**Hand-over after the visit: solar tracked crawler for shore and sea**

The customer is a small workshop that builds field robots to order, usually one machine for one survey client. They want a solar-charged crawler that drives on tracks ashore and swims under water. It will survey beaches and shallows that have no mains supply. They expect to build ten a year, each with the client's own sensors.

What they need:

- It carries 2 kg of downward-looking sensors.
- It weighs no more than 50 kg ready to go, so that two people can lift it.
- Standing ready to crawl, it fits a van bay of 1.6 by 1.4 m.
- Ashore it does 0.4 m/s, clears 50 mm stones on level ground, climbs 20 degree slopes and gets over 100 mm rock ledges.
- It can lie with its belly on the ground while it measures or charges, so that the swash doesn't shift it.
- In sea water it swims at 0.5 m/s and works down to 10 m. Protection is IP68.
- The supply is 24 V. It runs three hours of mixed crawling and swimming on a charge, and the sun refills it within one clear summer day ashore.
- At the surface it gets a satellite fix and reports by radio.
- Sand and weed will jam running gear. A complete set must come off and go on at the beach without tools, and the contacts left on the vehicle must then be dead. The removed set should run by itself for a minute, for a check on deck.
- Someone wading beside it must be able to stop every drive and cut the power with one pull.

Salt, sand and sun are constant. How it is made, and by whom, is open.

# The design

## What the shore asks of each leg

I size for the full 50 kg, or 490 N. Four legs carry 123 N each. On a ledge two legs may carry everything, 245 N each. A 20 degree slope needs 490 × sin 20° = 168 N of pull, or 42 N from each of four tracks.

## Wheel, track and thruster in one ring

| Question | Option | At the brief's limits | Result |
|---|---|---|---|
| 100 mm ledge | Four plain 300 mm wheels | The edge touches 70° round from the bottom; a wheel pulling itself up needs friction of 2.8 | Out |
| | Triangle of three belted wheels that turns over about its hub | An upper wheel comes down on top of the ledge | Chosen |
| Belly on the ground | Turn the triangles only | The hub never stands lower than 171, the keel is 110 below it, so 61 remains | Out |
| | Add a lift joint to each leg | Lifting 17° (rear) and 10.5° (front) grounds the keel | Chosen |
| Hull | Sealed shell | 0.96 m² in plan at only 0.2 m mean depth encloses 190 litres; it needs some 145 kg of ballast | Out |
| | Flooded shell, small dry housing, foam | Trims near neutral | Chosen |

Each wheel is an open ring, 150 outside and 114 in the bore, so a propeller fits inside it with about 2.3 of tip clearance. The twelve thrusters therefore need no room on the hull. The rear legs swing aft to push.

Each leg has lift, swivel and module-turn axes. The arms are 238 (rear) and 404 (front) from the swivel axis to the module's mid-plane. Standing square, the vehicle is about 1.42 m long and 1.22 m wide.

## Torque, axis by axis

| Axis | Needs, N m | Has, N m |
|---|---|---|
| Front lift | 123 × 0.404 = 50; up to 77 while the hull rises and the tracks scrub sideways; on two legs 99 | Reducer 52, peak 120; brake 0.8 × 160 = 128 |
| Rear lift | 123 × 0.238 = 29; up to 56 while the hull rises; on two legs 58 | Reducer 31, peak 70; brake 0.4 × 100 = 40 |
| Swivel, front | 42 × 0.404 = 17 on the slope | 31, peak 70; brake 40 |
| Module turn | On the ledge the hub hangs up to 172 behind the wheel that carries it: 123 × 0.172 = 21; on two legs 42 | 31, peak 70; brake 40 |
| Track | 42 × 0.078 = 3.3 | 6, peak 9 |
| Propeller | About 0.3, estimated | 0.3, peak 0.4 |

One sealed joint design serves all twelve places: frameless motor, strain wave reducer, brake and crossed roller bearing. Ten use a size 17 reducer at 100 to 1. The two front lift joints use size 20 at 160 to 1, because 99 N m exceeds the smaller set's peak of 70.

The swivel joint's bearing takes the leg's bending: 245 N × 0.404 m = 99 N m. Over a 42 mm roller circle that is 2 × 99 / 0.042 = 4.7 kN, against a rating of 8.36 kN. A side skid on the wheel tips can add 196 N × 0.34 m = 66 N m, which with the direct loads makes it about 8.1 kN and leaves little. The arm's stub is weakest at its lead holes: 245 N × 0.306 m = 75 N m gives 85 MPa nominal, or about 143 in that skid, and 6061-T6 yields at about 276.

## Belt and latch

A 90 W motor lies across the hub. Its 10-tooth pinion drives a 65-tooth face gear on one rim, and that rim's 44 outer teeth drive the belt, since a smooth belt slips when wet. At 60 rpm the belt runs at 2π × 0.078 × 1 = 0.49 m/s. Three sprung shoes keep it tight. Ashore the lowest gives way until the wheels carry the weight.

The module slides onto a spigot with three drive dogs. Two 9 mm ceramic balls lock it, held out by a plunger on a self-locking actuator. The balls sit opposite each other, so their forces on the plunger cancel. A relay cuts the supply contacts before the latch opens. Two small packs in the hub hold 2 × 11.1 × 0.3 = 6.7 Wh.

## Pieces and how they are made

At ten vehicles a year I avoid tooling wherever a printed, cut or turned piece will do. Hood and belly need simple forming moulds. The belt needs a full mould: tread, teeth, rib and ply have to be one endless piece.

| Pieces | Material | Process and what it asks |
|---|---|---|
| Hood and belly halves | ABS | Vacuum-formed, routed; open shells |
| Hood ribs | ABS | Laser-cut, flat |
| Flank panels, scoop parts | PA12 | Powder-printed; lapped seams take up print error |
| Side plates, cross frames, tray | 5052-H32, 1.52 | Laser-cut, bent; reliefs at bends |
| Bulkheads, end plates | 6061-T6 | Laser-cut, drilled, tapped |
| Keel rails, arms | 6061-T6 | Sawn from stock section |
| Joint housings, output shafts, end flanges, hub sockets | 6061-T6 | Turned, then drilled |
| Rotor shafts, clamp rings | 7075-T6 | Turned |
| Knuckle brackets | 6061-T6 | Milled |
| Hub stars, ducts, rims | PA12 | Printed, with fits machined afterwards |
| Struts, propellers | PA12 | Printed |
| Lip rings, plungers, slip ring cases | Acetal | Turned |
| Shoes | HDPE | Routed |
| Pinions | Phosphor bronze | Hobbed |
| Belts | EPDM on polyester ply | Transfer-moulded |
| Pressure tube | Acrylic | Sawn, bored at the ends |

Bought: reducers, motors, brakes, drivers, bearings, seals, slip rings, thrusters, latch actuators, solar cells, chargers, battery, computer, aerial with its mast, sonar and camera.

## Water in, water out, and the dry housing

Twenty-two slots in the keel flood and drain the hull, and fifteen between the solar cells let the air through. Battery and boards sit in a tube 152.4 across and 300 long, closed by O-ring flanges and three tie rods. I estimate that it buckles at about 9 bar; 10 m of water adds 1 bar.

## Cables

All sixteen wired ports are in the rear end plate, so the tray is wired in the open and the tube slides over it. Two cables go to each leg: one for joints and CAN, one for the module's supply. Both pass a slip ring, so the module turns without end. Each module has a 25 A fuse. Pulling the magnetic key at the nose drops the main relay and the 5 V supply.

## Assembly and service

1. Wire the tray, close the housing and test it under vacuum.
2. Fit the side plates with their scoop parts.
3. Fit each bulkhead with its two legs, then the foam.
4. Fit the hood and plug in the leads from below.
5. Fit the bellies and latch on the modules.

With the belly off, the housing comes out downward.

## Check against the brief

The model that follows lacks the changes named below. The brakes, propeller guards, latch test, sensor mount with its port, and CAN relay all hold up its release. All their weight must fit in the 2 kg left, with foam added to float it.

| Target | Verdict |
|---|---|
| 50 kg | Design mass 40 kg; a piece-by-piece estimate gives about 46, or 48 with the client's sensors. Both are under the limit, but the changes add to them; to be weighed on the first one |
| 2 kg payload | Partly met: the weight is allowed for and foam is trimmed for it, but there is no spare mount or port. A client's sensor takes the place of the sonar or the camera. It needs its own mount on the keel rails and one more rear port |
| 1.6 × 1.4 m | Met: 1.42 × 1.22 m with legs square |
| 0.4 m/s ashore | Met: 0.49 |
| 50 mm stones | Met: 59 under the keel's screw heads |
| 20° slope | Drive met; grip to be tested |
| 100 mm ledge | Met by the motors' torque, but with half the weight on one leg the turn joint needs 42 N m and its brake holds 40. With the tracks flat the keel is only 61 up, so the modules must turn up onto single wheels to carry it over; to be tested |
| Belly on the ground | Met on level ground: fully lifted, the bowed belts are 2 above the keel. Hold in the swash to be tested |
| 0.5 m/s swimming | About 0.7 estimated; to be tested |
| 10 m, IP68 | To be pressure-tested |
| 24 V | Met |
| Three hours | 504 Wh / 3 = 168 W average; to be tested |
| Sun refill in a day | 504 Wh / 160 W = 3.2 h at the cells' rating; to be tested |
| Fix and radio | Aerial rises 120; to be tested |
| Tool-free swap, dead contacts | Swap met while the vehicle has power. The supply contacts are dead; the CAN contact still carries its signal of a few volts. A small potted relay in the arm, which floods, must part it too, its coil on the module's supply |
| One minute alone | 6.7 Wh / 90 W = 4.5 min for the track; whether the small packs give those 4 A is to be tested |
| One-pull stop | Power cut met by the circuit; to be proved on each vehicle. On a slope the unbraked tracks then roll: each motor needs a spring-applied brake of over 84 × 0.078 / (30 × 6.5) = 0.034 N m, for half the pull on one track. The hub has only about 12 free behind the motor, so the brake's fit must be checked |

Weak spots I accept, save where a change is named:

- A rear lift brake holds 40 / 0.238 = 168 N at the module. The controller must not park half the weight on a rear leg. Pulling the key on a ledge can do so, and the hull drops: both rear lift joints and all four turn joints need the 0.8 N m brake, 0.8 × 100 = 80 N m, in wider cans, with recesses in the foam above the rear lifts.
- Six thrusters at rated torque take 6 × 0.3 × 314 = 565 W, which empties the pack in under an hour.
- No propeller points straight down, so buoyancy is kept to about 2 per cent. Surfaced, the vehicle lies awash with most cells wet, and it charges best ashore.
- The latch needs power to open, and a freed module sinks. Swaps are for beach or deck.
- A sideways skid can pull on a latch with 0.8 × 245 = 196 N. The balls' contact with the aluminium raceway is highly stressed. A latch that lets go drops a corner, so I want a pull test at 1.5 × 196 = 294 N. On the wheel tips the same skid adds 196 N × 0.36 m = 71 N m to a front lift, 170 in all, which is more than its brake holds. It also bends a ring's printed neck to about 33 MPa. With half the weight on one leg, the controller must crawl slowly and straight.
- Swung fully aft together, the rear modules would meet, so the controller limits them.
- Fingers can reach the blades in the open rings. Both mouths need guards, which cost thrust; the swimming speed must be tested with them.

design.py (build123d, millimetres) builds the pieces and their assembly, and ends with product, the parts list, where each made piece names the folder of its shop programs. Its other words: bodies: what moves as one, the first standing still; joins: how the copies of a body hold; joints: a tree, each at 0 in the pose drawn; couples: gears, screws, belts and cables; springs: their two ends; cables: drawn only; order: each copy with the way it comes from, and how far; show: about six seconds of the product at work; yearly: how many are made in a year; spec: the ratings, loads, sizes and flows of such a product; drives: what moves each axis; tools: tool points with their payload; balances: it walks, flies, swims or balances. Part 1 of 6:

FILE: design.py
import math
from functools import cache

from build123d import *


# ---------------------------------------------------------------- Layout
# x runs forward, y to the left. Hull pieces have z = 0 at the height of the arms.
WHEEL_R = 75  # ring wheel
WHEEL_CIRCLE = 175  # hub to wheel centre
WHEEL_ANGLES = (0, 120, 240)  # the first wheel drives the belt
STRUT_ANGLES = (60, 180, 300)
BELT_W, BELT_T, TREAD_H = 56, 5, 3.5
REAR_PIVOT, REAR_ARM = (-249, 123), 238  # swivel axis, and from there to the module's mid-plane
FRONT_PIVOT, FRONT_ARM = (530, 175), 404  # the modules clear the edge trim when they are swung or lifted
REAR_LIFT, FRONT_LIFT = 17, 10.5  # the arms lift until the keel lies on the ground
REAR_SWIVEL, REAR_TURN = 70, 35
NEAR_TURN, FAR_TURN = -5, 35  # front modules
REAR_BLADES, FRONT_BLADES = (95, 95, 95), (50, 100, 75)
ARM_HEIGHT = WHEEL_CIRCLE * math.cos(math.radians(60 - REAR_TURN)) + WHEEL_R + BELT_T + TREAD_H

# ---------------------------------------------------------------- Hood
HOOD_ROWS = [  # x, height of the crown, half width, drop of the dome over that width
    (-480, 58, 250, 103), (-400, 231, 275, 130), (-280, 299, 298, 144), (-100, 312, 314, 164), (100, 312, 350, 159),
    (300, 295, 420, 152), (500, 269, 452, 166), (700, 231, 420, 98), (860, 184, 350, 51), (960, 144, 300, 59)]
HOOD_OUTLINE = [(-438, 0), (-434, 128), (-385, 248), (-263, 299), (-40, 316), (118, 348), (248, 408), (395, 448), (560, 450), (750, 400),
                (865, 288), (917, 140), (927, 0)]
HOOD_WALL = 1.6
HOOD_SPLIT = 122  # the router's table takes half a hood
BOND = 0.12  # glue line between curved shells
SKIN_T = 0.8  # solar laminate
CELL_PITCH, CELL_GAP, CELL_CORNER = 132, 4, 13
CELL_TAIL = -376  # the last joint across, where the hood falls steeply
CELL_ROWS = [(48, 12), (135, 11), (212, 9), (285, 9), (385, 9)]  # y of a joint between rows, and the cropped corner across it
SOLAR_LEADS, SOLAR_HOLE = [(100, -174), (144, 174)], 6
CELL_COLUMNS = {k: HOOD_SPLIT + CELL_PITCH * k for k in range(-3, 7)}  # x of the joints across
VENT_W, VENT_SPANS, RIB_VENT = 3.175, [(-123, -61), (-35, 35), (61, 123)], 12  # slots in those joints, 3000 mm2 in all, let the air out and in
HOOD_VENTS = [(CELL_COLUMNS[k], *span) for k in (-3, -2, -1, 1, 2) for span in VENT_SPANS]
TRIM_HOLES = [(x, y) for x in (190, 715) for y in (-174, 174)]  # under cells; they hold the front half while it is trimmed
RIB_X, RIB_T, RIB_DEPTH, RIB_FOOT = (-110, HOOD_SPLIT, 400), 6, 26, 22
PANEL_PINS = {"stern": (-416, 0), "tail": (-317, 262), "side": (-69, 302), "scoop": (322, 406), "front": (579, 426), "bow": (794, 341), "nose": (908, 0)}  # under cells
PIN_D, PIN_PAD_D, PIN_PAD_T = 5.4, 22, 5  # each panel of the flank has a pad under the hood, and a pin in it
AERIAL_D, AERIAL_L, MAST_HOLE = 14, 45, 15  # the aerial lies flush in a crossing of the joints between the cells, and rises at the surface
MAST_X, MAST_Y, MAST_LIFT = CELL_COLUMNS[-2], CELL_ROWS[0][0], 120
MAST_D, MAST_L, MAST_ROD, MAST_STUD, MAST_GRIP = 16, 155, 8, 6, 30
TRIM_SECTION = [(BOND, 2), (3.5, -1.5), (4, -6), (BOND, -9)]  # out from the hood's edge, and up

# ---------------------------------------------------------------- Hull
RIM_Z = -20  # where belly and flanks meet
FLANK_WALL, FLANK_THICKER, SCOOP_WALL, SEAM = 3, 2.5, 2, 0.6
SEAMS = (-228, 96, 416, 738)  # the flank is printed in lengths that the printer takes, and bonded into a ring
BOW_HALF, STERN_HALF = 100, 100
LAP, LAP_ROOT, LAP_T, LAP_FOOT = 6, 6, 2, 114  # each panel laps behind the next, over the scoop from that height up; the seams take up the print's error, and are filled
KEY_X, KEY_Z, KEY_SOCKET, KEY_D, KEY_L = 911.5, 90, 16, 10, 22  # the stop key, under the hood's nose
FLANK_LINES = {  # height: half waterline from tail to bow
    RIM_Z: [(-376, 0), (-374, 115), (-345, 208), (-263, 252), (-100, 262), (60, 280), (220, 345), (390, 392), (560, 400), (720, 365), (830, 270), (875, 135), (882, 0)],
    55: [(-400, 0), (-398, 122), (-362, 222), (-263, 266), (-100, 290), (60, 312), (220, 366), (390, 416), (560, 424), (735, 380), (845, 276), (895, 137), (903, 0)],
    240: [(-428, 0), (-424, 126), (-378, 242), (-263, 291), (-100, 301), (60, 319), (220, 380), (390, 432), (560, 436), (742, 388), (852, 280), (904, 138), (913, 0)]}
KEEL_Z, BELLY_WALL, BELLY_SPLIT, STEP_T = -110, 2, 130, 3
REAR_BELLY = ([(-376, 0), (-374, 115), (-345, 208), (-263, 252), (-100, 262), (60, 262), (200, 250), (330, 190), (380, 0)],  # rim
              [(-200, 0), (-197, 22), (-186, 44), (-155, 66), (-80, 84), (0, 86), (55, 72), (83, 40), (90, 0)])  # flat of the keel
FRONT_BELLY = ([(-120, 0), (-60, 200), (90, 298), (220, 345), (390, 392), (560, 400), (720, 365), (830, 270), (875, 135), (882, 0)],
               [(200, 0), (206, 42), (232, 82), (290, 116), (390, 142), (520, 155), (610, 142), (665, 108), (688, 55), (692, 0)])
BELLY_CURVE, TAB_AT, TAB_D, TAB_L = 1.8, 0.88, 10, 14  # the dish's power; a tab at stern and nose holds it that far toward its rim
DRAIN_L, DRAIN_W, DRAIN_PITCH = 56, 15.875, 68  # the belly floods and drains through slots between the keel rails, in about five seconds
REAR_DRAINS, FRONT_DRAINS = ([(x, k * DRAIN_PITCH) for x in xs for k in (-0.5, 0.5)] for xs in ((-80, 6, 42), (*range(226, 300, 36), *range(492, 640, 36))))
RAIL_W, RAIL_H, RAIL_WALL, RAIL_Y = 12.7, 19.05, 1.2, 70  # two box rails and a foam pad back each flat of the keel
REAR_RAIL, FRONT_RAIL, PAD_END = (-95, 40), (235, 670), 70  # from and to in x, and the end of the rear pad
SLOT_TOP, REAR_SLOT_Y, FRONT_SLOT_Y = 21, STERN_HALF, 238  # the arms swing in slots between flank and belly
NOTCH_HALF, NOTCH_TOP = 21, 61  # and lift into notches
ARCH = [(SEAMS[0], NOTCH_TOP + 1), (-194, 65), (-137, 78), (-77, 97), (-13, 109), (41, 112), (100, 106)]  # over the rear scoop
RECESS = [(151, 14), (175, 34), (223, 71), (269, 92), (333, 100), (427, 88), (490, 72), (FRONT_PIVOT[0] + NOTCH_HALF, NOTCH_TOP)]  # over the front scoop
FUNNEL = [(365, 171, 62), (345, 169, 58), (334, 148, 55), (291, 138, 52), (270, 108, 44)]  # half width of the hull, front end, half height
FUNNEL_Z, FUNNEL_L = 54, 105
LIP_PATH = [(-222, 265, 35), (-180, 273, 43), (-130, 281, 59), (-68, 289, 76), (-4, 296, 83), (40, 301, 80), (69, 304, 66), (82, 304, 42), (78, 299, 18), (60, 290, 0)]
LIP_WIDTHS = (28, 27, 26, 23, 23, 25, 24, 20, 15, 8)
LIP_T, LIP_CREASE = 11, 0.1  # the crease lies that share of the width outside the band's middle
VANE_ROWS = [(-222, 262, -1, 4), (-177, 270, 10, 5), (-121, 278, 31, 4), (-39, 287, 54, 1)]  # x, half width, height, half thickness
POD_ROWS = [(-222, 235, -21, 24, 14), (-170, 235, -16, 33, 24), (-110, 235, -4, 42, 35), (-40, 235, 9, 50, 46), (20, 235, 14, 53, 51), (62, 235, 14, 50, 45),
            (92, 235, 10, 38, 30)]  # x, centre in y and z, half axes
SPONSON_ROWS = [(134, 254, 28, 95, 62), (220, 285, 28, 95, 62), (300, 311, 28, 95, 62), (390, 332, 28, 95, 62), (462, 340, 28, 95, 62), (504, 336, 28, 92, 62)]
SPONSON_TOP = [(135, 14), (173, 34), (241, 49), (349, 53), (476, 49)]
SPONSON_NOSE = [(490, 46), (498, 37), (492, 27), (476, 22), (461, 19), (440, 6), (415, RIM_Z + 0.5)]  # the arm swings under it
SPONSON_LEAN = 22  # it lies aslant in the printer
LINER_ROWS = [(136, 352, 52, 30, 28), (200, 372, 62, 70, 40), (280, 400, 70, 100, 48), (370, 425, 70, 112, 48), (464, 430, 66, 90, 44)]
PEG_D, PEG_WEB, PILOT_DEPTH = 8, 2.5, 10  # bosses for tapping screws
PEGS = {"lip": [(-150, 52), (-60, 77), (30, 81)], "vane": [(-190, 6), (-121, 31)], "pod": [(-80, 0), (40, 14)],
        "liner": [(x, z) for x in (240, 400) for z in (58, 78)], "sponson": [(x, z) for x in (180, 390) for z in (-8, 12)]}
SIDE_Y = 250  # outer face of the chassis sides, which are the backs of the scoops

# ---------------------------------------------------------------- Module (z points outboard)
WHEEL_HALF, DUCT_R, DUCT_WALL = 30, 57, 2
BAND_HALF, BAND_R = 12, 72.3  # the fixed band between the two rims
RACE_IN, RACE_OUT, RACE_W, RACE_Z = 120.65 / 2, 133.35 / 2, 6.35, 20  # 4.75 inch thin section bearing
RIM_GAP, RACE_SHOULDER = 0.5, 0.9
RIM_WALL, RIM_POCKET, RIM_RIBS, RIM_RIB = 2.2, (68.3, WHEEL_HALF - 2), 24, 1.5  # each idler rim is hollow behind its tread, between ribs: from that radius, up to that z
BARB_R, BARB = 59.2, 0.4  # barbs on duct and rim keep the bearing in
NECK_D, PLUG_R, SOCKET_END, SOCKET_D, WEB_END = 22, 68, 88, 28, 73  # radii are from the hub
SOCKET_START, SOCKET_SEAT, SOCKET_SHANK, SOCKET_BORE = 42, 25, 24.9, NECK_D + 0.1  # each wheel's socket is of metal, and its shank is bonded in the star
SOCKET_SLOT, LEAD_GAP = (48, 66), 4.763  # a thruster's lead leaves the socket beside the track motor
NECK_SCREWS, NECK_SEAT, NECK_SPOT, NECK_HOLE = (77, 84), SOCKET_D / 2 - 0.5, 6, 3.1  # two screws from the back keep and clock each duct
STRUT_D, STRUT_R, STRUT_SOCKET_END, STRUT_SOCKET_D, STRUT_WEB_END = 20, 56, 76, 26, 64
STRUT_IN, STRUT_OUT, STRUT_PLAY = 12, 10, 0.25  # the struts are sprung, and tension the belt; ashore the lowest gives way until the wheels stand
POST_D, POST_WALL, POST_END, POST_LAP = 12.7, 1.2, 131, 30  # guide tube inside each strut
SPRING_D, SPRING_WIRE, SPRING_COILS, SPRING_FREE = 12, 0.8, 12, 72  # 8 N on a shoe give the belt 50 N
SHOE_L, SHOE_W, SHOE_T, PAD_T, PAD_SCREWS, PAD_LEAD = 64, 54, 3, 5, 22, 1.5
BELT_BOW = 10  # each shoe holds its run of the belt out that far
BELT_RUN = WHEEL_CIRCLE / 2 + WHEEL_R + BELT_BOW  # hub to the face of a shoe
RIB_W, RIB_H = 23, 2  # a guide rib inside the belt keeps it on
BELT_STRETCH, CORD_W, CORD_T = 0.5, 53, 0.6  # the belt is that much smaller than its run; its ply
BELT_TEETH, RIM_TEETH, COG_H, COG_TIP, COG_PLAY = 126, 44, 1.8, 3.5, 0.25  # teeth on the inboard lane, since a smooth belt slips when wet
TREAD_PITCHES, TREAD_DRAFT = 12, 31  # on each side of the triangle; the grooves' walls
TREAD_GROOVES = [[(-11, -30), (3, -30), (11, -10), (3, -2), (-2, -7), (-1, -10)], [(10, 30), (24, 30), (18, 9), (26, 0), (19, -6), (7, 6)]]
HUB_R, HUB_FRONT, HUB_BACK, HUB_FULL = 47.5, 32, -22, 0.62  # radius between the arms, crown, back, and how full the dome is
HUB_BOSS, HUB_MOUTH, HUB_SCREWS = 41, 29, 34.5
HUB_ROOM, HUB_LEDGE, HUB_EAVES, HUB_ROOF = 38.5, -12, 13, 22  # dry room in the hub
LEAD_SEATS = [((17.6, 33.5, 0), (-0.2, 1, 0)), *[((0, 34.5, 11), (0, 0.8, -0.6))] * 2]  # where each thruster's lead enters the dry room, and its way
HUB_WAY = [(15.8, 42.5, 0), (14.6, 48, 0), (13.3, 54, 0), (11.2, 60, 0)]  # that of the first, beside the track motor
POT_D, POT_L, THROAT_L = 6.5, 5.5, 5  # each lead passes a close throat, and is potted in a cup behind it
CAP_R, CAP_Z, CAP_T, CAP_PLUG = 18, 27, 4.5, 14.8
HEAT_PAD, SADDLE_Y, SADDLE_W, SADDLE_T, SADDLE_TOP = 1, 18.5, 18, 7.94, -5  # the flight board's heat goes to the cap, the track motor's to the hub socket
CROSS_SCREW, SCREW_BOSS = 6, 17  # from its socket's end; a strut's screw stands in a boss and runs in a slot
PROP_HUB, PROP_Z, PROP_L = 16, 14, 12
PROP_PITCH = 35  # the blades' advance in one turn; it is fine, so that the thruster reaches its full speed in water
BLADE_ROWS = [(6, 10, 4.6), (14, 11, 3.8), (28, 15, 2.6), (42, 16, 1.9), (51, 13, 1.5), (54.6, 7, 1.2)]  # radius, chord, thickness
THRUSTER_D, THRUSTER_L, THRUSTER_BASE, THRUSTER_SCREWS, THRUSTER_SHAFT = 37, 30, 32, 9.5, 6  # 3115 outrunner, M3 on a 19 mm cross
THRUSTER_Z, THRUSTER_FLATS = PROP_Z - THRUSTER_L, 4.6
LEAD_D, OUTLET_D, OUTLET_L = 3.5, 12, 6  # the thruster's maker pots its lead in a boss under the base
LEAD_WAY = [(0, -6, -19.5), (0, -22, -20), (7, -42, -15), (13.6, -55, -7.5), (16.2, -62, -2.8), (16.1, -68, -1), (13.6, -75, 0), (8.4, -86, 0), (7.6, -95, 0), (7.8, -104, 0), (8.6, -109, 0)]
MODULE, PRESSURE_ANGLE, PINION_TEETH, PINION_SHIFT, CROWN_TEETH, TOOTH_W = 2, 25, 10, 0.15, 65, 8  # pinion and face gear of the track
CROWN_R, CROWN_TIP, CROWN_ROOT, CROWN_PLAY = MODULE * CROWN_TEETH / 2, 8.6, 12.8, 0.3
CROWN_IN, CROWN_OUT = CROWN_R - 3.5, CROWN_R - 3.5 + TOOTH_W
PINION_TIP, PINION_Y = MODULE * (PINION_TEETH / 2 + 1 + PINION_SHIFT), WHEEL_CIRCLE - CROWN_OUT
TRACK_MOTOR_D, TRACK_MOTOR_L, GEARHEAD_L, GEARHEAD_END, MOTOR_NOSE, TRACK_SHAFT = 22, 50, 32, 56, 11, 6
MOTOR_BACK = GEARHEAD_END - GEARHEAD_L - TRACK_MOTOR_L
MOTOR_SEAL_W, MOTOR_BOSS = 2.7, 30.5  # an O-ring round the gearhead, under the first socket's end, closes the dry room
MOTOR_COLLAR, FACE_SCREWS, FACE_ANGLES, FACE_TAP = 6, 8.5, (30, 150, 270), 5  # a collar on the gearhead's face is held by one screw through star and socket
COLLAR_SCREW, COLLAR_SEAT = GEARHEAD_END + MOTOR_COLLAR / 2, 14.5
BUSH_D, BUSH_L, BUSH_WAY, BUSH_FLOOR = 8, 10, 8.5, 71  # the pinion's bearing in the duct's neck
CLIP_GROOVE, CLIP_D, CLIP_T = 5, 11, 0.7
FLAT = 0.5  # depth of the flat on a 6 mm shaft
TAP_PILOT = 2.3  # for 2.9 mm tapping screws
TRACK_SHAFT_END, BACKLASH, PINION_PLAY = 115.6, 0.1, 0.08
FLIGHT_BOARD_D, FLIGHT_SCREWS, FLIGHT_PACK = 51, 22, (12, 32, 30)  # two packs stand on the hub socket, beside the motor, and come out with it
FLIGHT_SOCKETS = {"thrusters": (55, 210, 330), "packs": (25, 155), "supply": (235, 305), "track": (270,), "bus": (125,)}  # angles round the board
FLIGHT_PACK_X = (TRACK_MOTOR_D + FLIGHT_PACK[0]) / 2 + 0.4
REED_L, REED_Y = 14, -5  # the reed lies beside the magnet's axis, where the field runs along its blades

# ---------------------------------------------------------------- Joint (z = 0 is the mounting face, the output points to +z)
CLEAR = {2: 2.4, 3: 3.4, 4: 4.5, 5: 5.5}  # holes for screws
PCB = 1.6
FIT, PIN_PRESS = 0.025, 0.02  # play a side in a spigot, off the shaft; how much smaller than a dowel its hole is
GROW = 5  # the front lift joints carry the long arms: they have a size 20 reducer, and are that much larger in radius; the cup's boss by half of it
JOINT_R, JOINT_PILOT, JOINT_SCREWS, COVER_T, FLANGE_Z = 36.5, 26, 32, 4, -12
COVER_RELIEF, COVER_SINK = (3, 0.6), 3.7  # the cover's rim and screws clear the bracket's bend
SEAL_IN, SEAL_OUT, SEAL_W, SEAL_Z = 17.5, 23.5, 7, -5  # shaft seal 35 x 47 x 7
WEAR_T, WEAR_L = 0.3, 9  # the stainless sleeve that it runs on
ROLLER_IN, ROLLER_OUT, ROLLER_W, ROLLER_Z = 15, 27.5, 10, -18  # crossed roller bearing 30 x 55 x 10
COVER_GAP, CLAMP_GAP = 0.15, 0.1  # cover and clamp ring meet the bearing's rings first; the clamp ring then springs down onto the shaft
OUTPUT_R, OUTPUT_FACE, OUTPUT_PILOT, OUTPUT_SCREWS, OUTPUT_HOLLOW = 22, 13.5, 10, 17.5, 16
OUTPUT_END, OUTPUT_TAP, CUP_TAP = ROLLER_Z + 1, 10, 10  # and the depths of its tapped holes
DOWEL_D, DOWEL_L, DOWEL_OUT = 5, 12, 5
BALL_IN, BALL_OUT, BALL_W, BALL_D = 3.5, 7, 5, 1.6  # bearing 687
PILOT_OUT, PILOT_W = 5.5, 3  # bearing 677, between the flexspline's screws
BALL_SEAT, JOURNAL = BALL_OUT + 0.016 / 2, BALL_IN + 0.004 / 2  # G6 and k5: the 687 is pressed on the shaft and clamped in its seat; it takes the thrust of the wave generator both ways
PILOT_SEAT, PILOT_JOURNAL = PILOT_OUT - 0.012 / 2, BALL_IN - 0.01 / 2  # N7 and g6: the 677 is pressed in its seat, and the shaft floats in it
KEEPER_T, KEEPER_SCREWS, KEEPER_SINK, KEEPER_END, BALL_PROUD, PILOT_FLOAT = 2.28, 11.5, 6.8, 5, 0.05, 0.5  # the plate that clamps the 687
SPACER_R, DISC_GAP = 4.4, 2  # a ring fills the gap from the 687's inner ring to the brake's hub
CUP_Z, CUP_L, CUP_BOSS, CUP_BORE, CUP_SCREWS, CUP_FLOOR = -21, 21.4, 13.6, 5.5, 9.5, 3.6  # strain wave set, size 17: six M5 on 19
SPLINE_Z, SPLINE_R, SPLINE_W, SPLINE_TAP = CUP_Z - CUP_L, 30, 6.5, 9.5
SPLINE_SCREWS = {0: 54 / 2, GROW: 62 / 2}  # the circular splines' bolt circles: twelve M3 in size 17, sixteen in size 20
PITCH_R, WAVE_L, WAVE_HUB, WAVE_BORE, WAVE_SCREW = 21.6, 11.1, 9.4, 4, 8.8
SLEEVE_R, SLEEVE_TOP, SLEEVE_FLOOR, SLEEVE_SCREWS, SLEEVE_SEAL, SLEEVE_TAP = 34, -31, -53, -35, -41, 8.7
POCKET_D, POCKET_R = 5.5, 27  # blind holes between the spline's screws save weight
HUB_HOLES = {0: (9.3, 5), GROW: (12, 9)}  # and so do six in the rotor's hub: their circle's radius, and their size
WALL_HOLES, WALL_ANGLES = {0: (17.5, 11), GROW: (20, 14)}, (40, 140, 220, 270, 320)  # and five in the wall behind the motor
SLEEVE_STEP, SLEEVE_RELIEF = -37.5, 0.6  # the bore is wider at its screw holes, so the O-ring passes them untouched
STATOR_R, STATOR_BORE, STATOR_Z, STACK, WINDING, ROTOR_BORE = 25, 17.5, -74, 14, 4, 13  # frameless motor 50 x 14
BARREL_R, WALL_Z, WALL_BACK, BARREL_SEAL = 27.5, -81, -87, -84
SHAFT_END, SHAFT_BORE, ROD_D, ROD_L, ROD_TOP = -100, 4, 3, 105, -2.5
BRAKE_R, BRAKE_L, BRAKE_EAR, POSTS, LEAD_SLOT = 19, 17, 2, 22.5, (10, 5)  # the motor's plug passes the slot
LONG_POST, SHORT_POST, STUD = 20, 10, 6
DRIVER_Z = WALL_BACK - BRAKE_EAR - LONG_POST - PCB
CAN_FLOOR, CAN_T, CAN_WALL, CAN_TOP = DRIVER_Z - SHORT_POST, 2.5, 1.5, -80
PLUGS, PLUG_H, PLUG_REACH = 13, 18, 26  # two angled plugs, for the cable in and the cable on
BUS_D, BUS_OUT, BUS_NUT = 12, 10, 2.8  # their M12 sockets stand on the driver board and reach through the can
SEAL_GROOVE, SEAL_DEPTH = 2, 1.15  # for 1.5 mm O-rings
MOUNT_ANGLES = (45, 135, 225, 315)

# ---------------------------------------------------------------- Knuckle and arm
BRACKET_T, BRACKET_PLATE, BRACKET_END, BRACKET_CORNER = 7.5, 6, 23, 8  # foot, plate and tail
CHEEK_IN, CHEEK_T, CHEEK_START, CHEEK_TOP = JOINT_R + 0.5, 3, 8, 72
BRACKET_CROWN = [(25, 83), (12, 86)]
BRACKET_SIDE, BRACKET_REACH = 37, 53  # from one joint's axis to the next joint's mounting face, and from the one's output face to the other's axis
SWIVEL_Z = OUTPUT_FACE + BRACKET_REACH
LIFT_Z = SWIVEL_Z + BRACKET_SIDE
STUB_T, STUB_L, STUB_BORE, STUB_MOUTH, STUB_FLARE = 5, 86, 7.5, 10.5, 10
STUB_WEB, STUB_POT, LEAD_HOLE = (40, 43), 56, 6.5  # the slip ring's leads enter the stub by two holes, and are potted in its bore
TUBE_R, TUBE_WALL, TUBE_IN, TUBE_START, TUBE_LAP = 31.75 / 2, 3.4, 25.4 / 2, 58, 30  # the start is from the output face
SPOT_D, SPOT_R = 10, TUBE_R - 0.8  # flat seats for the tube's screws
SLIP_R, SLIP_BORE, SLIP_Z, SLIP_WALL, SLIP_FLOOR, SLIP_PLAY = 33, 27, 10.5, 6, 4, 0.25  # the slip ring's case rides on the stub, with a seal at each end
CORE_R, CORE_WAYS, CORE_COLLAR, BARRIER = 18, (7, 7, 3.5, 3.5, 3.5, 3.5), 5, 1  # two ways of 25 A and four of 10 A
BRUSH_W, BRUSH_SCREWS, BRUSH_HOLE, BRUSH_ANGLES = 20, 23, 3.2, (-14, 14)
ROD_SEAL_R, ROD_SEAL_W, ROD_SEAL_SQUEEZE = 16.45, 3.2, 0.6  # the seals' grooves
RING_PORT_Z, RING_FLAT, RING_SPOT = 25, SLIP_R - 1.5, 18  # a sealed socket on each side takes a cable
RING_PIN, RING_PIN_D, RING_PIN_L = 32.5, 4, 30  # a pin in the bracket keeps the case from turning
NOSE_R, NOSE_TIP, COLLAR_R, COLLAR_FACE, COLLAR_BACK = 13, -20.5, 21, -48, -64  # z is the module's
DOG_D, DOG_L, DOG_R, DOG_OUT, DOG_ANGLES = 4, 16, 17, 8, (90, 215, 325)  # uneven; they enter 2.5 before the contacts meet
LATCH_BALL, LATCH_Z, LATCH_MOUTH, LATCH_STROKE, LATCH_DROP = 9, -35, 8.8, 10, 2.5
LATCH_ANGLES = (0, 180)  # two balls lie between the contacts' ways; their forces on the plunger cancel
RACEWAY_R, RACEWAY_ANGLE, RACEWAY_PLAY, RACEWAY_RELIEF = 4.65, 45, 0.15, (2, 0.2)  # the socket's flanks hug the balls, and bear at that angle to the axis; the relief takes sand
PLUNGER_R, PLUNGER_BACK, PLUNGER_LAND, PLUNGER_TIP, MAGNET = 6, -43, -33.5, -23.5, 4
LATCH_BUSH_IN, LATCH_BUSH_L, LATCH_BUSH_EDGE, LATCH_BUSH_PRESS = 4, 8, 0.3, 0.06  # the plunger's land is a zirconia bush 8 x 12 x 8, which neither rusts nor screens the magnet
PLUNGER_FLOAT = 0.1  # play a side, by which the plunger shares the load between the balls
MAGNET_L = 8  # it gives the reed 3 mT while the latch is shut, and 0.5 when it is open
ACTUATOR_R, ACTUATOR_L, ACTUATOR_Z = 6, 48, -53.5
CONTACT_Y, SUPPLY_ANGLES, BUS_ANGLE, CONTACT_D, CONTACT_L = 9.2, (240, 300), 90, 4.8, 12  # plus and minus, and a coaxial one for CAN
CONTACT_ANGLES = (*SUPPLY_ANGLES, BUS_ANGLE)
PIN_BASE, PIN_FLANGE, PIN_L, PIN_TOP = 5.5, 7, 6, 5.7  # the sea presses each pin's flange onto the socket's floor
LID_R, LID_T, LID_TOP, LID_FLOOR, LID_WAIST = 40, 3, -16, -19, (-37, -27, 18)
BALL_X = PLUNGER_R + LATCH_BALL / 2

# ---------------------------------------------------------------- Chassis and pressure housing
SHEET, SHEET_BEND = 1.52, 2
INNER_Y = SIDE_Y - SHEET
SIDE_X0, SIDE_X1, SIDE_Z0, DECK_Z, DECK_W, RIB_Y = -212, 473, -18, 135, 33, 229
BULKHEAD_T, BULKHEAD_Z0, BULKHEAD_Z1, BULKHEAD_RAIL, BULKHEAD_TAP = 7.94, 62, 143, 26, 13
BULKHEAD_X = (REAR_PIVOT[0] + SWIVEL_Z - BULKHEAD_T / 2, FRONT_PIVOT[0] - SWIVEL_Z + BULKHEAD_T / 2)
BULKHEAD_SCREWS, BULKHEAD_END_RAIL = (72, 98, 124), 16
POST_HALF, YOKE_END, YOKE_ROOT = 7, 8, 17  # a post runs down from the front bulkhead, and its yoke lies on the keel rails
SIDE_WINDOWS = [(160, 225, 28, 110), (255, 320, 6, 110), (352, 380, 6, 110), (414, 446, 28, 110)]  # behind the front scoop: from and to in x and z
ANODE_D, ANODE_T, ANODE_Z = 24, 10, 132
HOUSING_X, HOUSING_Z, HOUSING_L, HOUSING_R, HOUSING_RAW, HOUSING_IN = 155, 15, 300, 152.4 / 2, 142.9 / 2, 72.5  # the seats clean up in any cast tube; it buckles at 9 bar, and dives to 10 m
END_T, END_SPIGOT, END_BORE, END_IN, END_SCREWS, END_TAP, END_PLATE = 10, 20, 58, 69, 71, 8.5, 6.35
END_SEALS, END_FACE_SEAL = (7, 14), 63
TIE_R, TIE_ANGLES, TIE_L, TIE_EAR = 82, (30, 150, 270), 350, 7  # three rods hold the ends on
PORT_PITCH, PORT_ROW = 23, 20
PLUG_L = 42  # a straight plug
PORT_GRID = {  # every lead has a sealed socket in the rear plate, so that the tray is wired in the open and the tube slides over it
    "joints": [(-0.5, 1), (-1.5, 1), (0.5, 1), (1.5, 1)], "modules": [(-1, 0), (-2, 0), (1, 0), (2, 0)], "solar": [(-0.5, -1), (0.5, -1)],
    "key": [(-1.5, -1)], "dock": [(1.5, -1)], "camera": [(-1, 2)], "aerial": [(0, 2)], "sonar": [(1, 2)]}
PORTS = {name: [(y * PORT_PITCH, z * PORT_ROW) for y, z in spots] for name, spots in PORT_GRID.items()}
SOCKET_PORTS, DEPTH_PORT, VALVE_PORTS = sum(PORTS.values(), []), (0, 0), [(-PORT_PITCH, 0), (PORT_PITCH, 0)]
FRAME_OUT = HOUSING_L / 2 + END_T + END_PLATE  # from the housing's middle to a cross frame
FRAME_Z0, FRAME_Z1, FRAME_EAR, FRAME_SCREWS, FRAME_FOOT, FRAME_HALF = -15, 60, 24, (0, 45), 44, RAIL_Y + 10
KEEL_SCREWS = [(x, y) for x in (15, 35) for y in (-RAIL_Y, RAIL_Y)]
FLOOR_Z = KEEL_Z + BELLY_WALL
RAIL_TOP = FLOOR_Z + RAIL_H
TRAY_Z, TRAY_L, TRAY_HALF, TRAY_NECK, TRAY_SCREWS, TRAY_TAP = -36, 292, 48, 39, 61.5, 7.5
TRAY_TONGUE = 46.3  # its end rests in the front flange
TRAY_X = HOUSING_X - HOUSING_L / 2
PACK, PACK_X, STRAPS, STRAP_W, STRAP_T = (150, 86, 74), 204, (164, 244), 20, 1.2  # 7S4P of 21700 cells
BOARD, BOARD_X, BOARD_POST, STACK_POST = (100, 92), 77, 8, 50
BOARD_HOLES = [(x, y) for x in (-46, 46) for y in (-38, 38)]
LEG_ROWS = (-17.5, -35, 17.5, 35)  # each leg has a row on the power board
BOARD_PLUGS = {"battery": [(41, -8.7), (41, 8.7)], "modules": [(-15.5, y) for y in LEG_ROWS], "joints": [(-29.6, y) for y in LEG_ROWS], "solar": [(-46, -16.5), (-46, 16.5)],
               "dock": [(-46, 28.5)], "key": [(-46, -27.5)], "computer": [(-46, 0)]}
COMPUTER_PLUGS = {"joints": [(-44, y) for y in (-11, -30, 11, 30)], "camera": [(-35, -21)], "sonar": [(-35, 21)], "aerial": [(-35, 0)], "depth": [(-44, 0)]}
CHARGER, CHARGER_Y, CHARGER_SCREWS, CHARGER_PORT = (16, 90, 40), 160, 35, (-8, 25, 7)
SONAR_X, SONAR_WINDOW, CAMERA_X, CAMERA_BASE, CAMERA_WINDOW, SENSOR_SCREWS = -120, 40, 415, 54, 22, 30
DOCK_X, DOCK_WINDOW = -172, 22  # the charging socket, flush in the keel
FOAM = [(-104, 90, 85), (156, 334, 70)]  # from, to, height: level and 2 % light in sea water, its centre of buoyancy 25 above that of mass; foam is cut back or added to trim for a payload


# ================================================================ Helpers
UP = (Align.CENTER, Align.CENTER, Align.MIN)
DOWN = (Align.CENTER, Align.CENTER, Align.MAX)
FAR = 1000


def polar(radius, angle, z=0):
    return (radius * math.cos(math.radians(angle)), radius * math.sin(math.radians(angle)), z)


def fair(stations, values):
    """The natural cubic spline through the values, as a function."""
    steps = [b - a for a, b in zip(stations, stations[1:])]
    rates = [(b - a) / h for a, b, h in zip(values, values[1:], steps)]
    bends = [0.0] * len(stations)
    for _ in range(40):
        for i in range(1, len(steps)):
            bends[i] = (6 * (rates[i] - rates[i - 1]) - steps[i - 1] * bends[i - 1] - steps[i] * bends[i + 1]) / (2 * (steps[i - 1] + steps[i]))

    def curve(x):
        i = min(max(sum(x >= s for s in stations) - 1, 0), len(steps) - 1)
        t, h = x - stations[i], steps[i]
        return values[i] + t * (rates[i] - h * (2 * bends[i] + bends[i + 1]) / 6) + t * t * bends[i] / 2 + t ** 3 * (bends[i + 1] - bends[i]) / (6 * h)

    return curve


def block(x0, x1, y0, y1, z0, z1):
    return Solid.make_box(x1 - x0, y1 - y0, z1 - z0, Plane((x0, y0, z0)))


def rod(start, end, d):
    way = Vector(end) - Vector(start)
    return Solid.make_cylinder(d / 2, way.length, Plane(start, z_dir=way))


def section(points):
    """A half section of (radius, z) corners, to be revolved about z."""
    return Face(Wire.make_polygon([(r, 0, z) for r, z in points]))


def ring(inner, outer, z0, z1, edge=0):
    """The half section of a ring or disc, its outer edges broken."""
    if not edge:
        return section([(inner, z0), (outer, z0), (outer, z1), (inner, z1)])
    return section([(inner, z0), (outer - edge, z0), (outer, z0 + edge), (outer, z1 - edge), (outer - edge, z1), (inner, z1)])


def waterline(half, z, inset=0):
    """A closed fair curve through half an outline and its mirror image, drawn inset inside it."""
    curve = Edge.make_spline([Vector(x, -y, z) for x, y in half], tangents=[(0, -1, 0), (0, 1, 0)], scale=False)
    right = [curve.position_at(k / 36) + Vector(0, 0, inset).cross(curve.tangent_at(k / 36)) for k in range(37)]
    points = right + [Vector(p.X, -p.Y, z) for p in right[-2:0:-1]]
    return Wire([Edge.make_spline(points[54:] + points[:54], periodic=True, parameters=list(range(73)))])


def side_cut(*runs):
    """A prism across the right side of the hull; each run of (x, z) is a fair curve, and lines join the runs."""
    runs = [[Vector(x, 0, z) for x, z in run] for run in runs]
    edges = [Edge.make_spline(run) for run in runs if len(run) > 1]
    edges += [Edge.make_line(a[-1], b[0]) for a, b in zip(runs, runs[1:] + runs[:1])]
    return Solid.extrude(Face(Wire(edges)), (0, -FAR, 0))


def oval(plane, a, b):
    """A closed fair curve with half axes a and b."""
    points = [plane.from_local_coords((a * math.cos(k * math.pi / 8), b * math.sin(k * math.pi / 8), 0)) for k in range(16)]
    return Wire([Edge.make_spline(points, periodic=True, parameters=list(range(17)))])


def nacelle(rows, inset=0):
    """A body on the right side through rows of x, centre and half axes."""
    return Solid.make_loft([oval(Plane((x, -y, z), x_dir=(0, 1, 0), z_dir=(1, 0, 0)), a - inset, b - inset) for x, y, z, a, b in rows])


def left_hand(piece):
    with BuildPart() as left:
        add(mirror(piece, about=Plane.XZ, mode=Mode.PRIVATE))
    return left.part


def turned(outside, bore):
    """The half section between two runs of (radius, z), both listed from the bottom up."""
    return section(outside + bore[::-1])


def groove(z, radius, width=SEAL_GROOVE, depth=SEAL_DEPTH):
    """An O-ring's groove that seals against a bore of that radius: from, to and root."""
    return (z - width / 2, z + width / 2, radius - depth)


def groove_sections(grooves):
    return [ring(root, root + 20, z0, z1) for z0, z1, root in grooves]


def holes(radius, angles, d, z0, z1):
    return [rod(polar(radius, a, z0), polar(radius, a, z1), d) for a in angles]


def cross_holes(z, angles, d, r0, r1):
    return [rod(polar(r0, a, z), polar(r1, a, z), d) for a in angles]


def elbow(plane, radius, thickness, length):
    """A square bend in sheet, about the plane's normal, between its x and y; it runs that length along the normal."""
    return Solid.revolve(Face(Wire.make_polygon([(radius, 0, 0), (radius + thickness, 0, 0), (radius + thickness, 0, length), (radius, 0, length)])), 90, Axis.Z).moved(Location(plane))


def plain(points):
    with BuildPart() as part:
        revolve(section(points), Axis.Z)
    return part.part


def screw(d, length, head, key):
    """head: its half outline, from the shank to the top."""
    top = head[-1][1]
    with BuildPart() as part:
        revolve(section([(0, -length), (0.38 * d, -length), (d / 2, 0.12 * d - length), *head, (0, top)]), Axis.Z)
        with BuildSketch(Plane.XY.offset(top)):
            RegularPolygon(key / 2, 6, major_radius=False)
        extrude(amount=-0.4 * d, mode=Mode.SUBTRACT)
    return part.part


def cap_screw(d, length):
    """ISO 4762."""
    r, key = {2: (1.9, 1.5), 3: (2.75, 2.5), 5: (4.25, 4)}[d]
    return screw(d, length, [(d / 2, 0), (r, 0), (r, 0.9 * d), (0.9 * r, d)], key)


def button_screw(d, length):
    """ISO 7380."""
    return screw(d, length, [(d / 2, 0), (0.95 * d, 0), (0.95 * d, 0.08 * d), (0.75 * d, 0.36 * d), (0.42 * d, 0.55 * d)], {3: 2, 4: 2.5, 5: 3}[d])


def countersunk_screw(d, length, head, key):
    return screw(d, length, [(d / 2, (d - head) / 2), (head / 2, 0)], key)


def tapping_screw(length):
    """2.9 mm, pan head."""
    return plain([(0, -length), (0.3, -length), (1.45, 2.3 - length), (1.45, 0), (2.75, 0), (2.75, 1.4), (1.8, 2.4), (0, 2.4)])


def o_ring(bore, cord):
    with BuildPart() as part:
        Torus((bore + cord) / 2, cord / 2)
    return part.part


def standoff(length):
    """M3, male and female."""
    with BuildPart() as part:
        with BuildSketch():
            RegularPolygon(2.75, 6, major_radius=False, rotation=30)
        extrude(amount=length)
        Cylinder(1.5, STUD, align=DOWN)
        with Locations((0, 0, length)):
            Hole(1.5, STUD)
    return part.part


def race(inner, outer, z0, z1, edge=0):
    with BuildPart() as part:
        revolve(ring(inner, outer, z0, z1, edge), Axis.Z)
    return part.part

# ================================================================ Hood
HOOD_CROWN, HOOD_HALF, HOOD_DROP = (fair([row[0] for row in HOOD_ROWS], [row[k] for row in HOOD_ROWS]) for k in (1, 2, 3))


def hood_height(x, y):
    u = y / HOOD_HALF(x)
    return HOOD_CROWN(x) - HOOD_DROP(x) * (0.8 * u ** 2 + 0.2 * u ** 6)


def hood_point(x, y, depth):
    normal = Vector(hood_height(x - 0.5, y) - hood_height(x + 0.5, y), hood_height(x, y - 0.5) - hood_height(x, y + 0.5), 1).normalized()
    return Vector(x, y, hood_height(x, y)) - normal * depth


@cache
def dome(depth):
    """The hood's surface, that far under its outside, running on past the rim."""
    first, last = HOOD_ROWS[0][0], HOOD_ROWS[-1][0]
    stations = [first + (last - first) * (0.25 * i / 48 + 0.75 * (i / 48) ** 2) for i in range(49)]  # closer where the tail falls
    return Face.make_surface_from_array_of_points([[hood_point(x, HOOD_HALF(x) * j / 10.5, depth) for j in range(-12, 13)] for x in stations], tol=0.03)


@cache
def layer(top, bottom):
    upper, lower = dome(top), dome(bottom)
    return Solid(Shell([upper, lower, *(Face.make_surface_from_curves(a, b) for a, b in zip(upper.edges(), lower.edges()))])).fix()


def over_hood(depth):
    return Solid.extrude(dome(depth), (0, 0, 600))


@cache
def hood_plan(inset):
    return Face(waterline(HOOD_OUTLINE, -60, inset))


HOOD_HOLES = [*SOLAR_LEADS, *TRIM_HOLES, *sorted({(x, side * y) for x, y in PANEL_PINS.values() for side in (-1, 1)})]


def hood_half(x0, x1):
    with BuildPart() as half:
        extrude(hood_plan(0), amount=400, dir=(0, 0, 1))
        add(block(x0, x1, -FAR, FAR, -FAR, FAR), mode=Mode.INTERSECT)
        add(layer(0, HOOD_WALL), mode=Mode.INTERSECT)
        add([rod((x, y, 0), (x, y, 400), SOLAR_HOLE) for x, y in HOOD_HOLES if x0 < x < x1], mode=Mode.SUBTRACT)
        with BuildSketch():
            for x, y0, y1 in HOOD_VENTS:
                with Locations((x, (y0 + y1) / 2)):
                    SlotOverall(y1 - y0, VENT_W, rotation=90)
            with Locations((MAST_X, MAST_Y)):
                Circle(MAST_HOLE / 2)
        extrude(amount=400, mode=Mode.SUBTRACT)
    return half.part


def make_rear_hood():
    return hood_half(-FAR, HOOD_SPLIT - 0.1)


def make_front_hood():
    return hood_half(HOOD_SPLIT + 0.1, FAR)


def solar_skin(x0, x1):
    """Flexible cells with cropped corners; the white hood shows between them."""
    columns = [(x, 1 / math.hypot(1, HOOD_CROWN(x + 0.5) - HOOD_CROWN(x - 0.5))) for x in (CELL_TAIL, *CELL_COLUMNS.values())]
    rows = [(side * y, crop) for y, crop in CELL_ROWS for side in (-1, 1)]
    with BuildPart() as skin:
        with BuildSketch(Plane.XY.offset(-60)):
            add(hood_plan(1).moved(Pos(0, 0, 60)))
            with Locations(((x0 + x1) / 2, 0)):
                Rectangle(x1 - x0, FAR, mode=Mode.INTERSECT)
            with Locations(*[(0, y) for y, crop in rows]):
                Rectangle(2 * FAR, CELL_GAP, mode=Mode.SUBTRACT)
            for x, lean in columns:
                with Locations((x, 0)):
                    Rectangle(CELL_GAP * lean, FAR, mode=Mode.SUBTRACT)
                for y, crop in rows:
                    with Locations((x, y)):
                        Polygon((CELL_CORNER * lean, 0), (0, crop), (-CELL_CORNER * lean, 0), (0, -crop), mode=Mode.SUBTRACT)
        extrude(amount=400)
        add(layer(-BOND - SKIN_T, -BOND), mode=Mode.INTERSECT)
    return Part([cell for cell in skin.solids() if cell.volume > 150 * SKIN_T])


def make_rear_solar_skin():
    return solar_skin(-FAR, HOOD_SPLIT)


def make_front_solar_skin():
    return solar_skin(HOOD_SPLIT, FAR)

def hood_rib(x):
    """An arch under the hood that stands on both chassis sides. It lies across x, about x = 0."""
    outer, inner = RIB_Y + RIB_FOOT / 2, RIB_Y - RIB_FOOT / 2

    def under(y):
        rise = math.hypot(1, hood_height(x + 0.5, y) - hood_height(x - 0.5, y), hood_height(x, y + 0.5) - hood_height(x, y - 0.5))
        return min(hood_height(x + side * RIB_T / 2, y) for side in (-1, 1)) - (HOOD_WALL + 0.1) * rise

    with BuildPart() as rib:
        with BuildSketch(Plane.YZ):
            with BuildLine():
                Spline([(outer * k / 8, under(outer * k / 8)) for k in range(-8, 9)])
                ThreePointArc((-inner, under(inner) - 1.3 * RIB_DEPTH), (0, under(0) - RIB_DEPTH), (inner, under(inner) - 1.3 * RIB_DEPTH))
                for side in (-1, 1):
                    Polyline((side * outer, under(outer)), (side * outer, DECK_Z), (side * inner, DECK_Z), (side * inner, under(inner) - 1.3 * RIB_DEPTH))
            make_face()
            with Locations((0, under(0))):
                Circle(RIB_VENT / 2, mode=Mode.SUBTRACT)
        extrude(amount=RIB_T / 2, both=True)
        add([rod((0, y, DECK_Z), (0, y, DECK_Z + PILOT_DEPTH), TAP_PILOT) for y in (-RIB_Y, RIB_Y)], mode=Mode.SUBTRACT)
    return rib.part


def make_rear_rib():
    return hood_rib(RIB_X[0])


def make_middle_rib():
    return hood_rib(RIB_X[1])


def make_front_rib():
    return hood_rib(RIB_X[2])


def make_aerial():
    """It stands on the rod of its mast; aerial, mast and holder have z = 0 on the top of the mast's case."""
    return plain([(2.5, 1), (AERIAL_D / 2, 1), (AERIAL_D / 2, AERIAL_L - 0.5), (AERIAL_D / 2 - 1.5, AERIAL_L + 1), (0, AERIAL_L + 1), (0, MAST_STUD + 2), (2.5, MAST_STUD + 2)])


def make_mast_actuator():
    bore, deep = MAST_ROD / 2 + 0.05, MAST_LIFT + 15
    return plain([(0, -MAST_L), (MAST_D / 2, -MAST_L), (MAST_D / 2, -0.5), (MAST_D / 2 - 0.5, 0), (bore, 0), (bore, -deep), (0, -deep)])


def make_mast_rod():
    return plain([(0, -MAST_LIFT - 15), (MAST_ROD / 2, -MAST_LIFT - 15), (MAST_ROD / 2, 1), (2.5, 1), (2.5, MAST_STUD + 1), (0, MAST_STUD + 1)])


def make_mast_holder():
    """A sleeve for the mast's case, on an arm from the rear rib."""
    bore, wall, reach, low, high = MAST_D / 2 + 0.1, MAST_D / 2 + 2.3, RIB_X[0] - RIB_T / 2 - MAST_X, 22, 40
    with BuildPart() as holder:
        with BuildSketch(Plane.XZ):
            Polygon((bore, -MAST_GRIP), (wall, -MAST_GRIP), (reach, low), (reach, high), (reach - 4, high), (bore, 2), align=None)
        extrude(amount=4, both=True)
        add(block(reach - 2.5, reach, -12, 12, low, high))
        revolve(section([(bore + 0.5, -MAST_GRIP), (wall, -MAST_GRIP), (wall, 2), (MAST_HOLE / 2, 2), (MAST_HOLE / 2, 0), (bore, 0), (bore, 0.5 - MAST_GRIP)]), Axis.Z)
        add(Solid.make_cone(bore + 0.5, bore, 0.5, Plane.XY.offset(-MAST_GRIP)), mode=Mode.SUBTRACT)
    return holder.part


def make_edge_trim():
    """Rubber bead on the hood's cut edge."""
    edge = waterline(HOOD_OUTLINE, 0).edge()
    spots = [(edge.position_at(k / 144), edge.tangent_at(k / 144)) for k in range(144)]
    rails = [Edge.make_spline([p + Vector(t.Y * out, -t.X * out, hood_height(p.X, p.Y) + up) for p, t in spots], periodic=True, parameters=list(range(145)))
             for out, up in TRIM_SECTION]
    with BuildPart() as trim:
        add(Solid(Shell([Face.make_surface_from_curves(a, b) for a, b in zip(rails, rails[1:] + rails[:1])])).fix())
    return trim.part


# ================================================================ Flanks, scoops and belly
@cache
def hull(inset, thicker=0):
    """The body inside the flanks; thicker draws its top in further."""
    return Solid.make_loft([waterline(half, z, inset + thicker * (z == max(FLANK_LINES))) for z, half in FLANK_LINES.items()])


def funnel(grow):
    """The faceted mouth of the rear scoop."""
    return Solid.make_loft([oval(Plane((x - FUNNEL_L, -y + 0.3 * grow, FUNNEL_Z), x_dir=(-1, 0, 0), z_dir=(0, 1, 0)), FUNNEL_L + grow, high + grow)
                            for y, x, high in FUNNEL], ruled=True)


@cache
def flank(outside=0, inside=FLANK_WALL):
    """The flank's wall, thicker toward the top, where it is bonded under the hood."""
    outer, inner = hull(outside).faces().sort_by(Axis.Z), hull(inside, FLANK_THICKER).faces().sort_by(Axis.Z)
    return Solid(Shell([outer[1], inner[1], *(Face(outer[k].outer_wire(), [inner[k].outer_wire()]) for k in (0, 2))])).fix()


def lap(seam, foot=RIM_Z + 0.5):
    """The strip that lies behind the next panel. seam: a plane on the seam, whose z points to that panel and whose y points up."""
    strip, beyond = (block(-150, 150, foot, FAR, start, end).moved(Location(seam)) for start, end in ((-LAP_ROOT, LAP), (-SEAM / 2, LAP + 1)))
    return (flank(1.5, FLANK_WALL + BOND + LAP_T) & strip) - (beyond - hull(FLANK_WALL + BOND, FLANK_THICKER))


def seam_across(x):
    return Plane((x, -350, 0), x_dir=(0, 1, 0), z_dir=(1, 0, 0))


def seam_along(x, y, way):
    return Plane((x, y, 0), x_dir=(-way, 0, 0), z_dir=(0, way, 0))


def flank_panel(name, x0, x1, y0=-FAR, y1=0, laps=(), mouth=False):
    aft, fore = REAR_PIVOT[0] - NOTCH_HALF, FRONT_PIVOT[0] + NOTCH_HALF
    opening = side_cut([(-FAR, -60)], [(-FAR, SLOT_TOP)], [(aft, SLOT_TOP)], [(aft, NOTCH_TOP)], ARCH, [(104, 40)], [(84, 0)], RECESS, [(fore, SLOT_TOP)], [(FAR, SLOT_TOP)], [(FAR, -60)])
    opening = opening - block(-FAR, 0, -REAR_SLOT_Y, 1, -FAR, FAR) - block(0, FAR, -FRONT_SLOT_Y, 1, -FAR, FAR)
    room = block(x0 + SEAM / 2, x1 - SEAM / 2, y0 + SEAM / 2, y1 - SEAM / 2, RIM_Z + 0.5, FAR)
    x, y = PANEL_PINS[name][0], -PANEL_PINS[name][1]
    under = Plane(hood_point(x, y, HOOD_WALL + PIN_PAD_T), z_dir=hood_point(x, y, 0) - hood_point(x, y, 1))
    with BuildPart() as panel:
        add(flank())
        if mouth:
            add((funnel(SCOOP_WALL) & block(x0 - 1, x1, -FAR, -11 - FUNNEL[-1][0], -FAR, FAR)) & hull(1))
            add(funnel(0), mode=Mode.SUBTRACT)
        add(room, mode=Mode.INTERSECT)
        add([*laps, (rod((x, y, 0), (x, y, 400), PIN_PAD_D) & Solid.make_cylinder(60, PIN_PAD_T + HOOD_WALL + 2, under)) & hull(1)])
        add([opening, opening.mirror(Plane.XZ)] if y1 > 0 else opening, mode=Mode.SUBTRACT)
        add(over_hood(HOOD_WALL + BOND), mode=Mode.SUBTRACT)
        add(rod((x, y, 0), (x, y, 400), PIN_D) & Solid.make_cylinder(60, PIN_PAD_T + HOOD_WALL - 1.2, under.offset(1)))
    return panel.solids().sort_by(SortBy.VOLUME)[-1]


@cache
def make_right_tail_panel():
    laps = [lap(seam_along(FLANK_LINES[55][0][0], -STERN_HALF, 1), SLOT_TOP + 3), lap(seam_across(SEAMS[0]), NOTCH_TOP + 8)]
    return flank_panel("tail", -FAR, SEAMS[0], y1=-STERN_HALF, laps=laps)


@cache
def make_right_side_panel():
    return flank_panel("side", SEAMS[0], SEAMS[1], laps=[lap(seam_across(SEAMS[1]), LAP_FOOT)])


@cache
def make_right_scoop_panel():
    return flank_panel("scoop", SEAMS[1], SEAMS[2], laps=[lap(seam_across(SEAMS[2]))], mouth=True)


@cache
def make_right_front_panel():
    return flank_panel("front", SEAMS[2], SEAMS[3], laps=[lap(seam_across(SEAMS[3]))])


@cache
def make_right_bow_panel():
    return flank_panel("bow", SEAMS[3], FAR, y1=-BOW_HALF, laps=[lap(seam_along(KEY_X, -BOW_HALF, 1), RIM_Z + 3)])


def tab_plane(lines, k):
    """On the outside of the belly, near its end k; z points into the hull."""
    rim, keel = (line[k][0] for line in lines)
    rise, run = (RIM_Z - KEEL_Z) * TAB_AT ** BELLY_CURVE, (rim - keel) * TAB_AT
    return Plane((keel + run, 0, KEEL_Z + rise), x_dir=(0, 1, 0), z_dir=(-BELLY_CURVE * rise / run, 0, 1))


TABS = [tab_plane(REAR_BELLY, 0), tab_plane(FRONT_BELLY, -1)]


def end_panel(panel, tab):
    """With a gusset and a boss for the belly's screw."""
    seat = tab.offset(BELLY_WALL + 0.05)
    foot, top, end = seat.origin, seat.offset(TAB_L).origin, math.copysign(1, seat.origin.X)
    corners = [foot + seat.z_dir * 2, top, Vector(foot.X + end * 25, 0, 25), Vector(foot.X + end * 60, 0, 25), Vector(foot.X + end * 60, 0, RIM_Z + 2), Vector(foot.X + end * 16, 0, RIM_Z + 2)]
    with BuildPart() as part:
        add(panel)
        gusset = Solid.extrude(Face(Wire.make_polygon(corners)).translate((0, -PEG_D / 2, 0)), (0, PEG_D, 0))
        add([gusset & hull(FLANK_WALL / 2), gusset & block(foot.X - 16, foot.X + 16, -PEG_D, PEG_D, KEEL_Z, RIM_Z + 3), Solid.make_cylinder(TAB_D / 2, TAB_L, seat)])
        add(Solid.make_cylinder(TAP_PILOT / 2, PILOT_DEPTH, seat), mode=Mode.SUBTRACT)
    return part.part


def make_stern_panel():
    return end_panel(flank_panel("stern", -FAR, SEAMS[0], -STERN_HALF, STERN_HALF), TABS[0])


def make_nose_panel():
    with BuildPart() as panel:
        add(end_panel(flank_panel("nose", SEAMS[3], FAR, -BOW_HALF, BOW_HALF), TABS[1]))
        add(rod((KEY_X - KEY_L, 0, KEY_Z), (KEY_X, 0, KEY_Z), KEY_SOCKET + 6))
        add(rod((KEY_X - KEY_L, 0, KEY_Z), (KEY_X, 0, KEY_Z), KEY_SOCKET + 0.2), mode=Mode.SUBTRACT)
    return panel.part


def make_key_socket():
    """z = 0 lies on the nose panel's boss."""
    r, bore = KEY_SOCKET / 2, KEY_D / 2 + 0.1
    return plain([(0, -KEY_L - 8), (r, -KEY_L - 8), (r, 0), (r + 2, 0), (r + 2, 1.5), (bore + 0.8, 1.5), (bore, 0.7), (bore, -KEY_L), (0, -KEY_L)])


def make_stop_key():
    """Its own magnet holds it in; a pull on the head, or on a lanyard in its eye, stops the vehicle and switches it off."""
    r = KEY_D / 2
    with BuildPart() as key:
        revolve(section([(0, -KEY_L), (r - 0.8, -KEY_L), (r, 0.8 - KEY_L), (r, 6), (2 * r, 9), (2 * r, 13), (2 * r - 1.5, 14.5), (0, 14.5)]), Axis.Z)
        add(rod((-KEY_D, 0, 11), (KEY_D, 0, 11), 3), mode=Mode.SUBTRACT)
    return key.part


def pegs(name, reach, d=PEG_D):
    """Bosses from the chassis side out to reach, drilled for tapping screws; a web joins two that stand one over the other."""
    spots = list(zip(PEGS[name], reach))
    webs = [block(x - PEG_WEB / 2, x + PEG_WEB / 2, -y, -SIDE_Y, z + d / 4, above - d / 4) for ((x, z), y), (beside, above) in zip(spots, PEGS[name][1:]) if beside == x]
    return [rod((x, -SIDE_Y, z), (x, -y, z), d) - rod((x, -SIDE_Y, z), (x, -SIDE_Y - PILOT_DEPTH, z), TAP_PILOT) for (x, z), y in spots] + webs


def creased(plane, wide, thick):
    """A section of the lip: two facets that meet in a crease, and a round back."""
    inner, crease, outer = (plane.from_local_coords(p) for p in ((-wide / 2, 0), (LIP_CREASE * wide, thick / 2), (wide / 2, -thick / 6)))
    return Wire([Edge.make_line(inner, crease), Edge.make_line(crease, outer), Edge.make_three_point_arc(outer, plane.from_local_coords((0, -thick / 2)), inner)])


@cache
def make_right_lip():
    """The band that curls round the pod."""
    path = Edge.make_spline([Vector(x, -y, z) for x, y, z in LIP_PATH])
    planes = []
    for x, y, z in LIP_PATH:
        way = path.tangent_at(Vector(x, -y, z))
        planes.append(Plane((x, -y, z), x_dir=way.cross(Vector(0, 1, 0)), z_dir=way))
    with BuildPart() as lip:
        add(Solid.make_loft([creased(plane, wide, min(LIP_T, wide)) for plane, wide in zip(planes, LIP_WIDTHS)]))
        add(pegs("lip", (278, 290, 300), 10))
    return lip.part


@cache
def make_right_vane():
    with BuildPart() as vane:
        add(nacelle([(x, y, z, 5, high) for x, y, z, high in VANE_ROWS]))
        add(pegs("vane", (268, 278), 6.5))
    return vane.part


@cache
def make_right_pod():
    with BuildPart() as pod:
        add(nacelle(POD_ROWS))
        add(nacelle([(POD_ROWS[0][0] + 4, *POD_ROWS[0][1:]), *POD_ROWS[1:-1], (POD_ROWS[-1][0] - 3, *POD_ROWS[-1][1:])], SCOOP_WALL), mode=Mode.SUBTRACT)
        add(block(-FAR, FAR, -FAR, -SIDE_Y, RIM_Z + 0.5, FAR), mode=Mode.INTERSECT)
        add([peg & nacelle(POD_ROWS, SCOOP_WALL / 2) for peg in pegs("pod", (FAR, FAR))])
    return pod.part


@cache
def make_right_sponson():
    with BuildPart() as sponson:
        add(nacelle(SPONSON_ROWS))
        add(side_cut([(SPONSON_TOP[0][0], RIM_Z + 0.5)], SPONSON_TOP, SPONSON_NOSE), mode=Mode.INTERSECT)
        add(nacelle(SPONSON_ROWS, SCOOP_WALL), mode=Mode.SUBTRACT)
        add(Solid.extrude(Face(Wire.make_polygon([(0, 0, -60), (0, -220, -60), (550, -385, -60), (550, 0, -60)])), (0, 0, 200)), mode=Mode.SUBTRACT)
        inboard = nacelle(SPONSON_ROWS, SCOOP_WALL / 2) + block(0, FAR, -300, 0, RIM_Z, DECK_Z)
        add([peg & inboard for peg in pegs("sponson", [FAR] * 4)])
    with BuildPart() as printed:
        add(sponson.part.rotate(Axis.Y, -SPONSON_LEAN))
    return printed.part


@cache
def make_right_liner():
    """The black trough of the front scoop."""
    with BuildPart() as liner:
        add(nacelle(LINER_ROWS, -1.6))
        add(block(LINER_ROWS[0][0] + 40, LINER_ROWS[-1][0] - 1, -FAR, 0, -FAR, FAR), mode=Mode.INTERSECT)
        extrude(Face(waterline(FLANK_LINES[55], RIM_Z, 12)), amount=200, dir=(0, 0, 1), mode=Mode.INTERSECT)
        add(pegs("liner", [340] * 4))
        add(nacelle(LINER_ROWS), mode=Mode.SUBTRACT)
    return liner.part
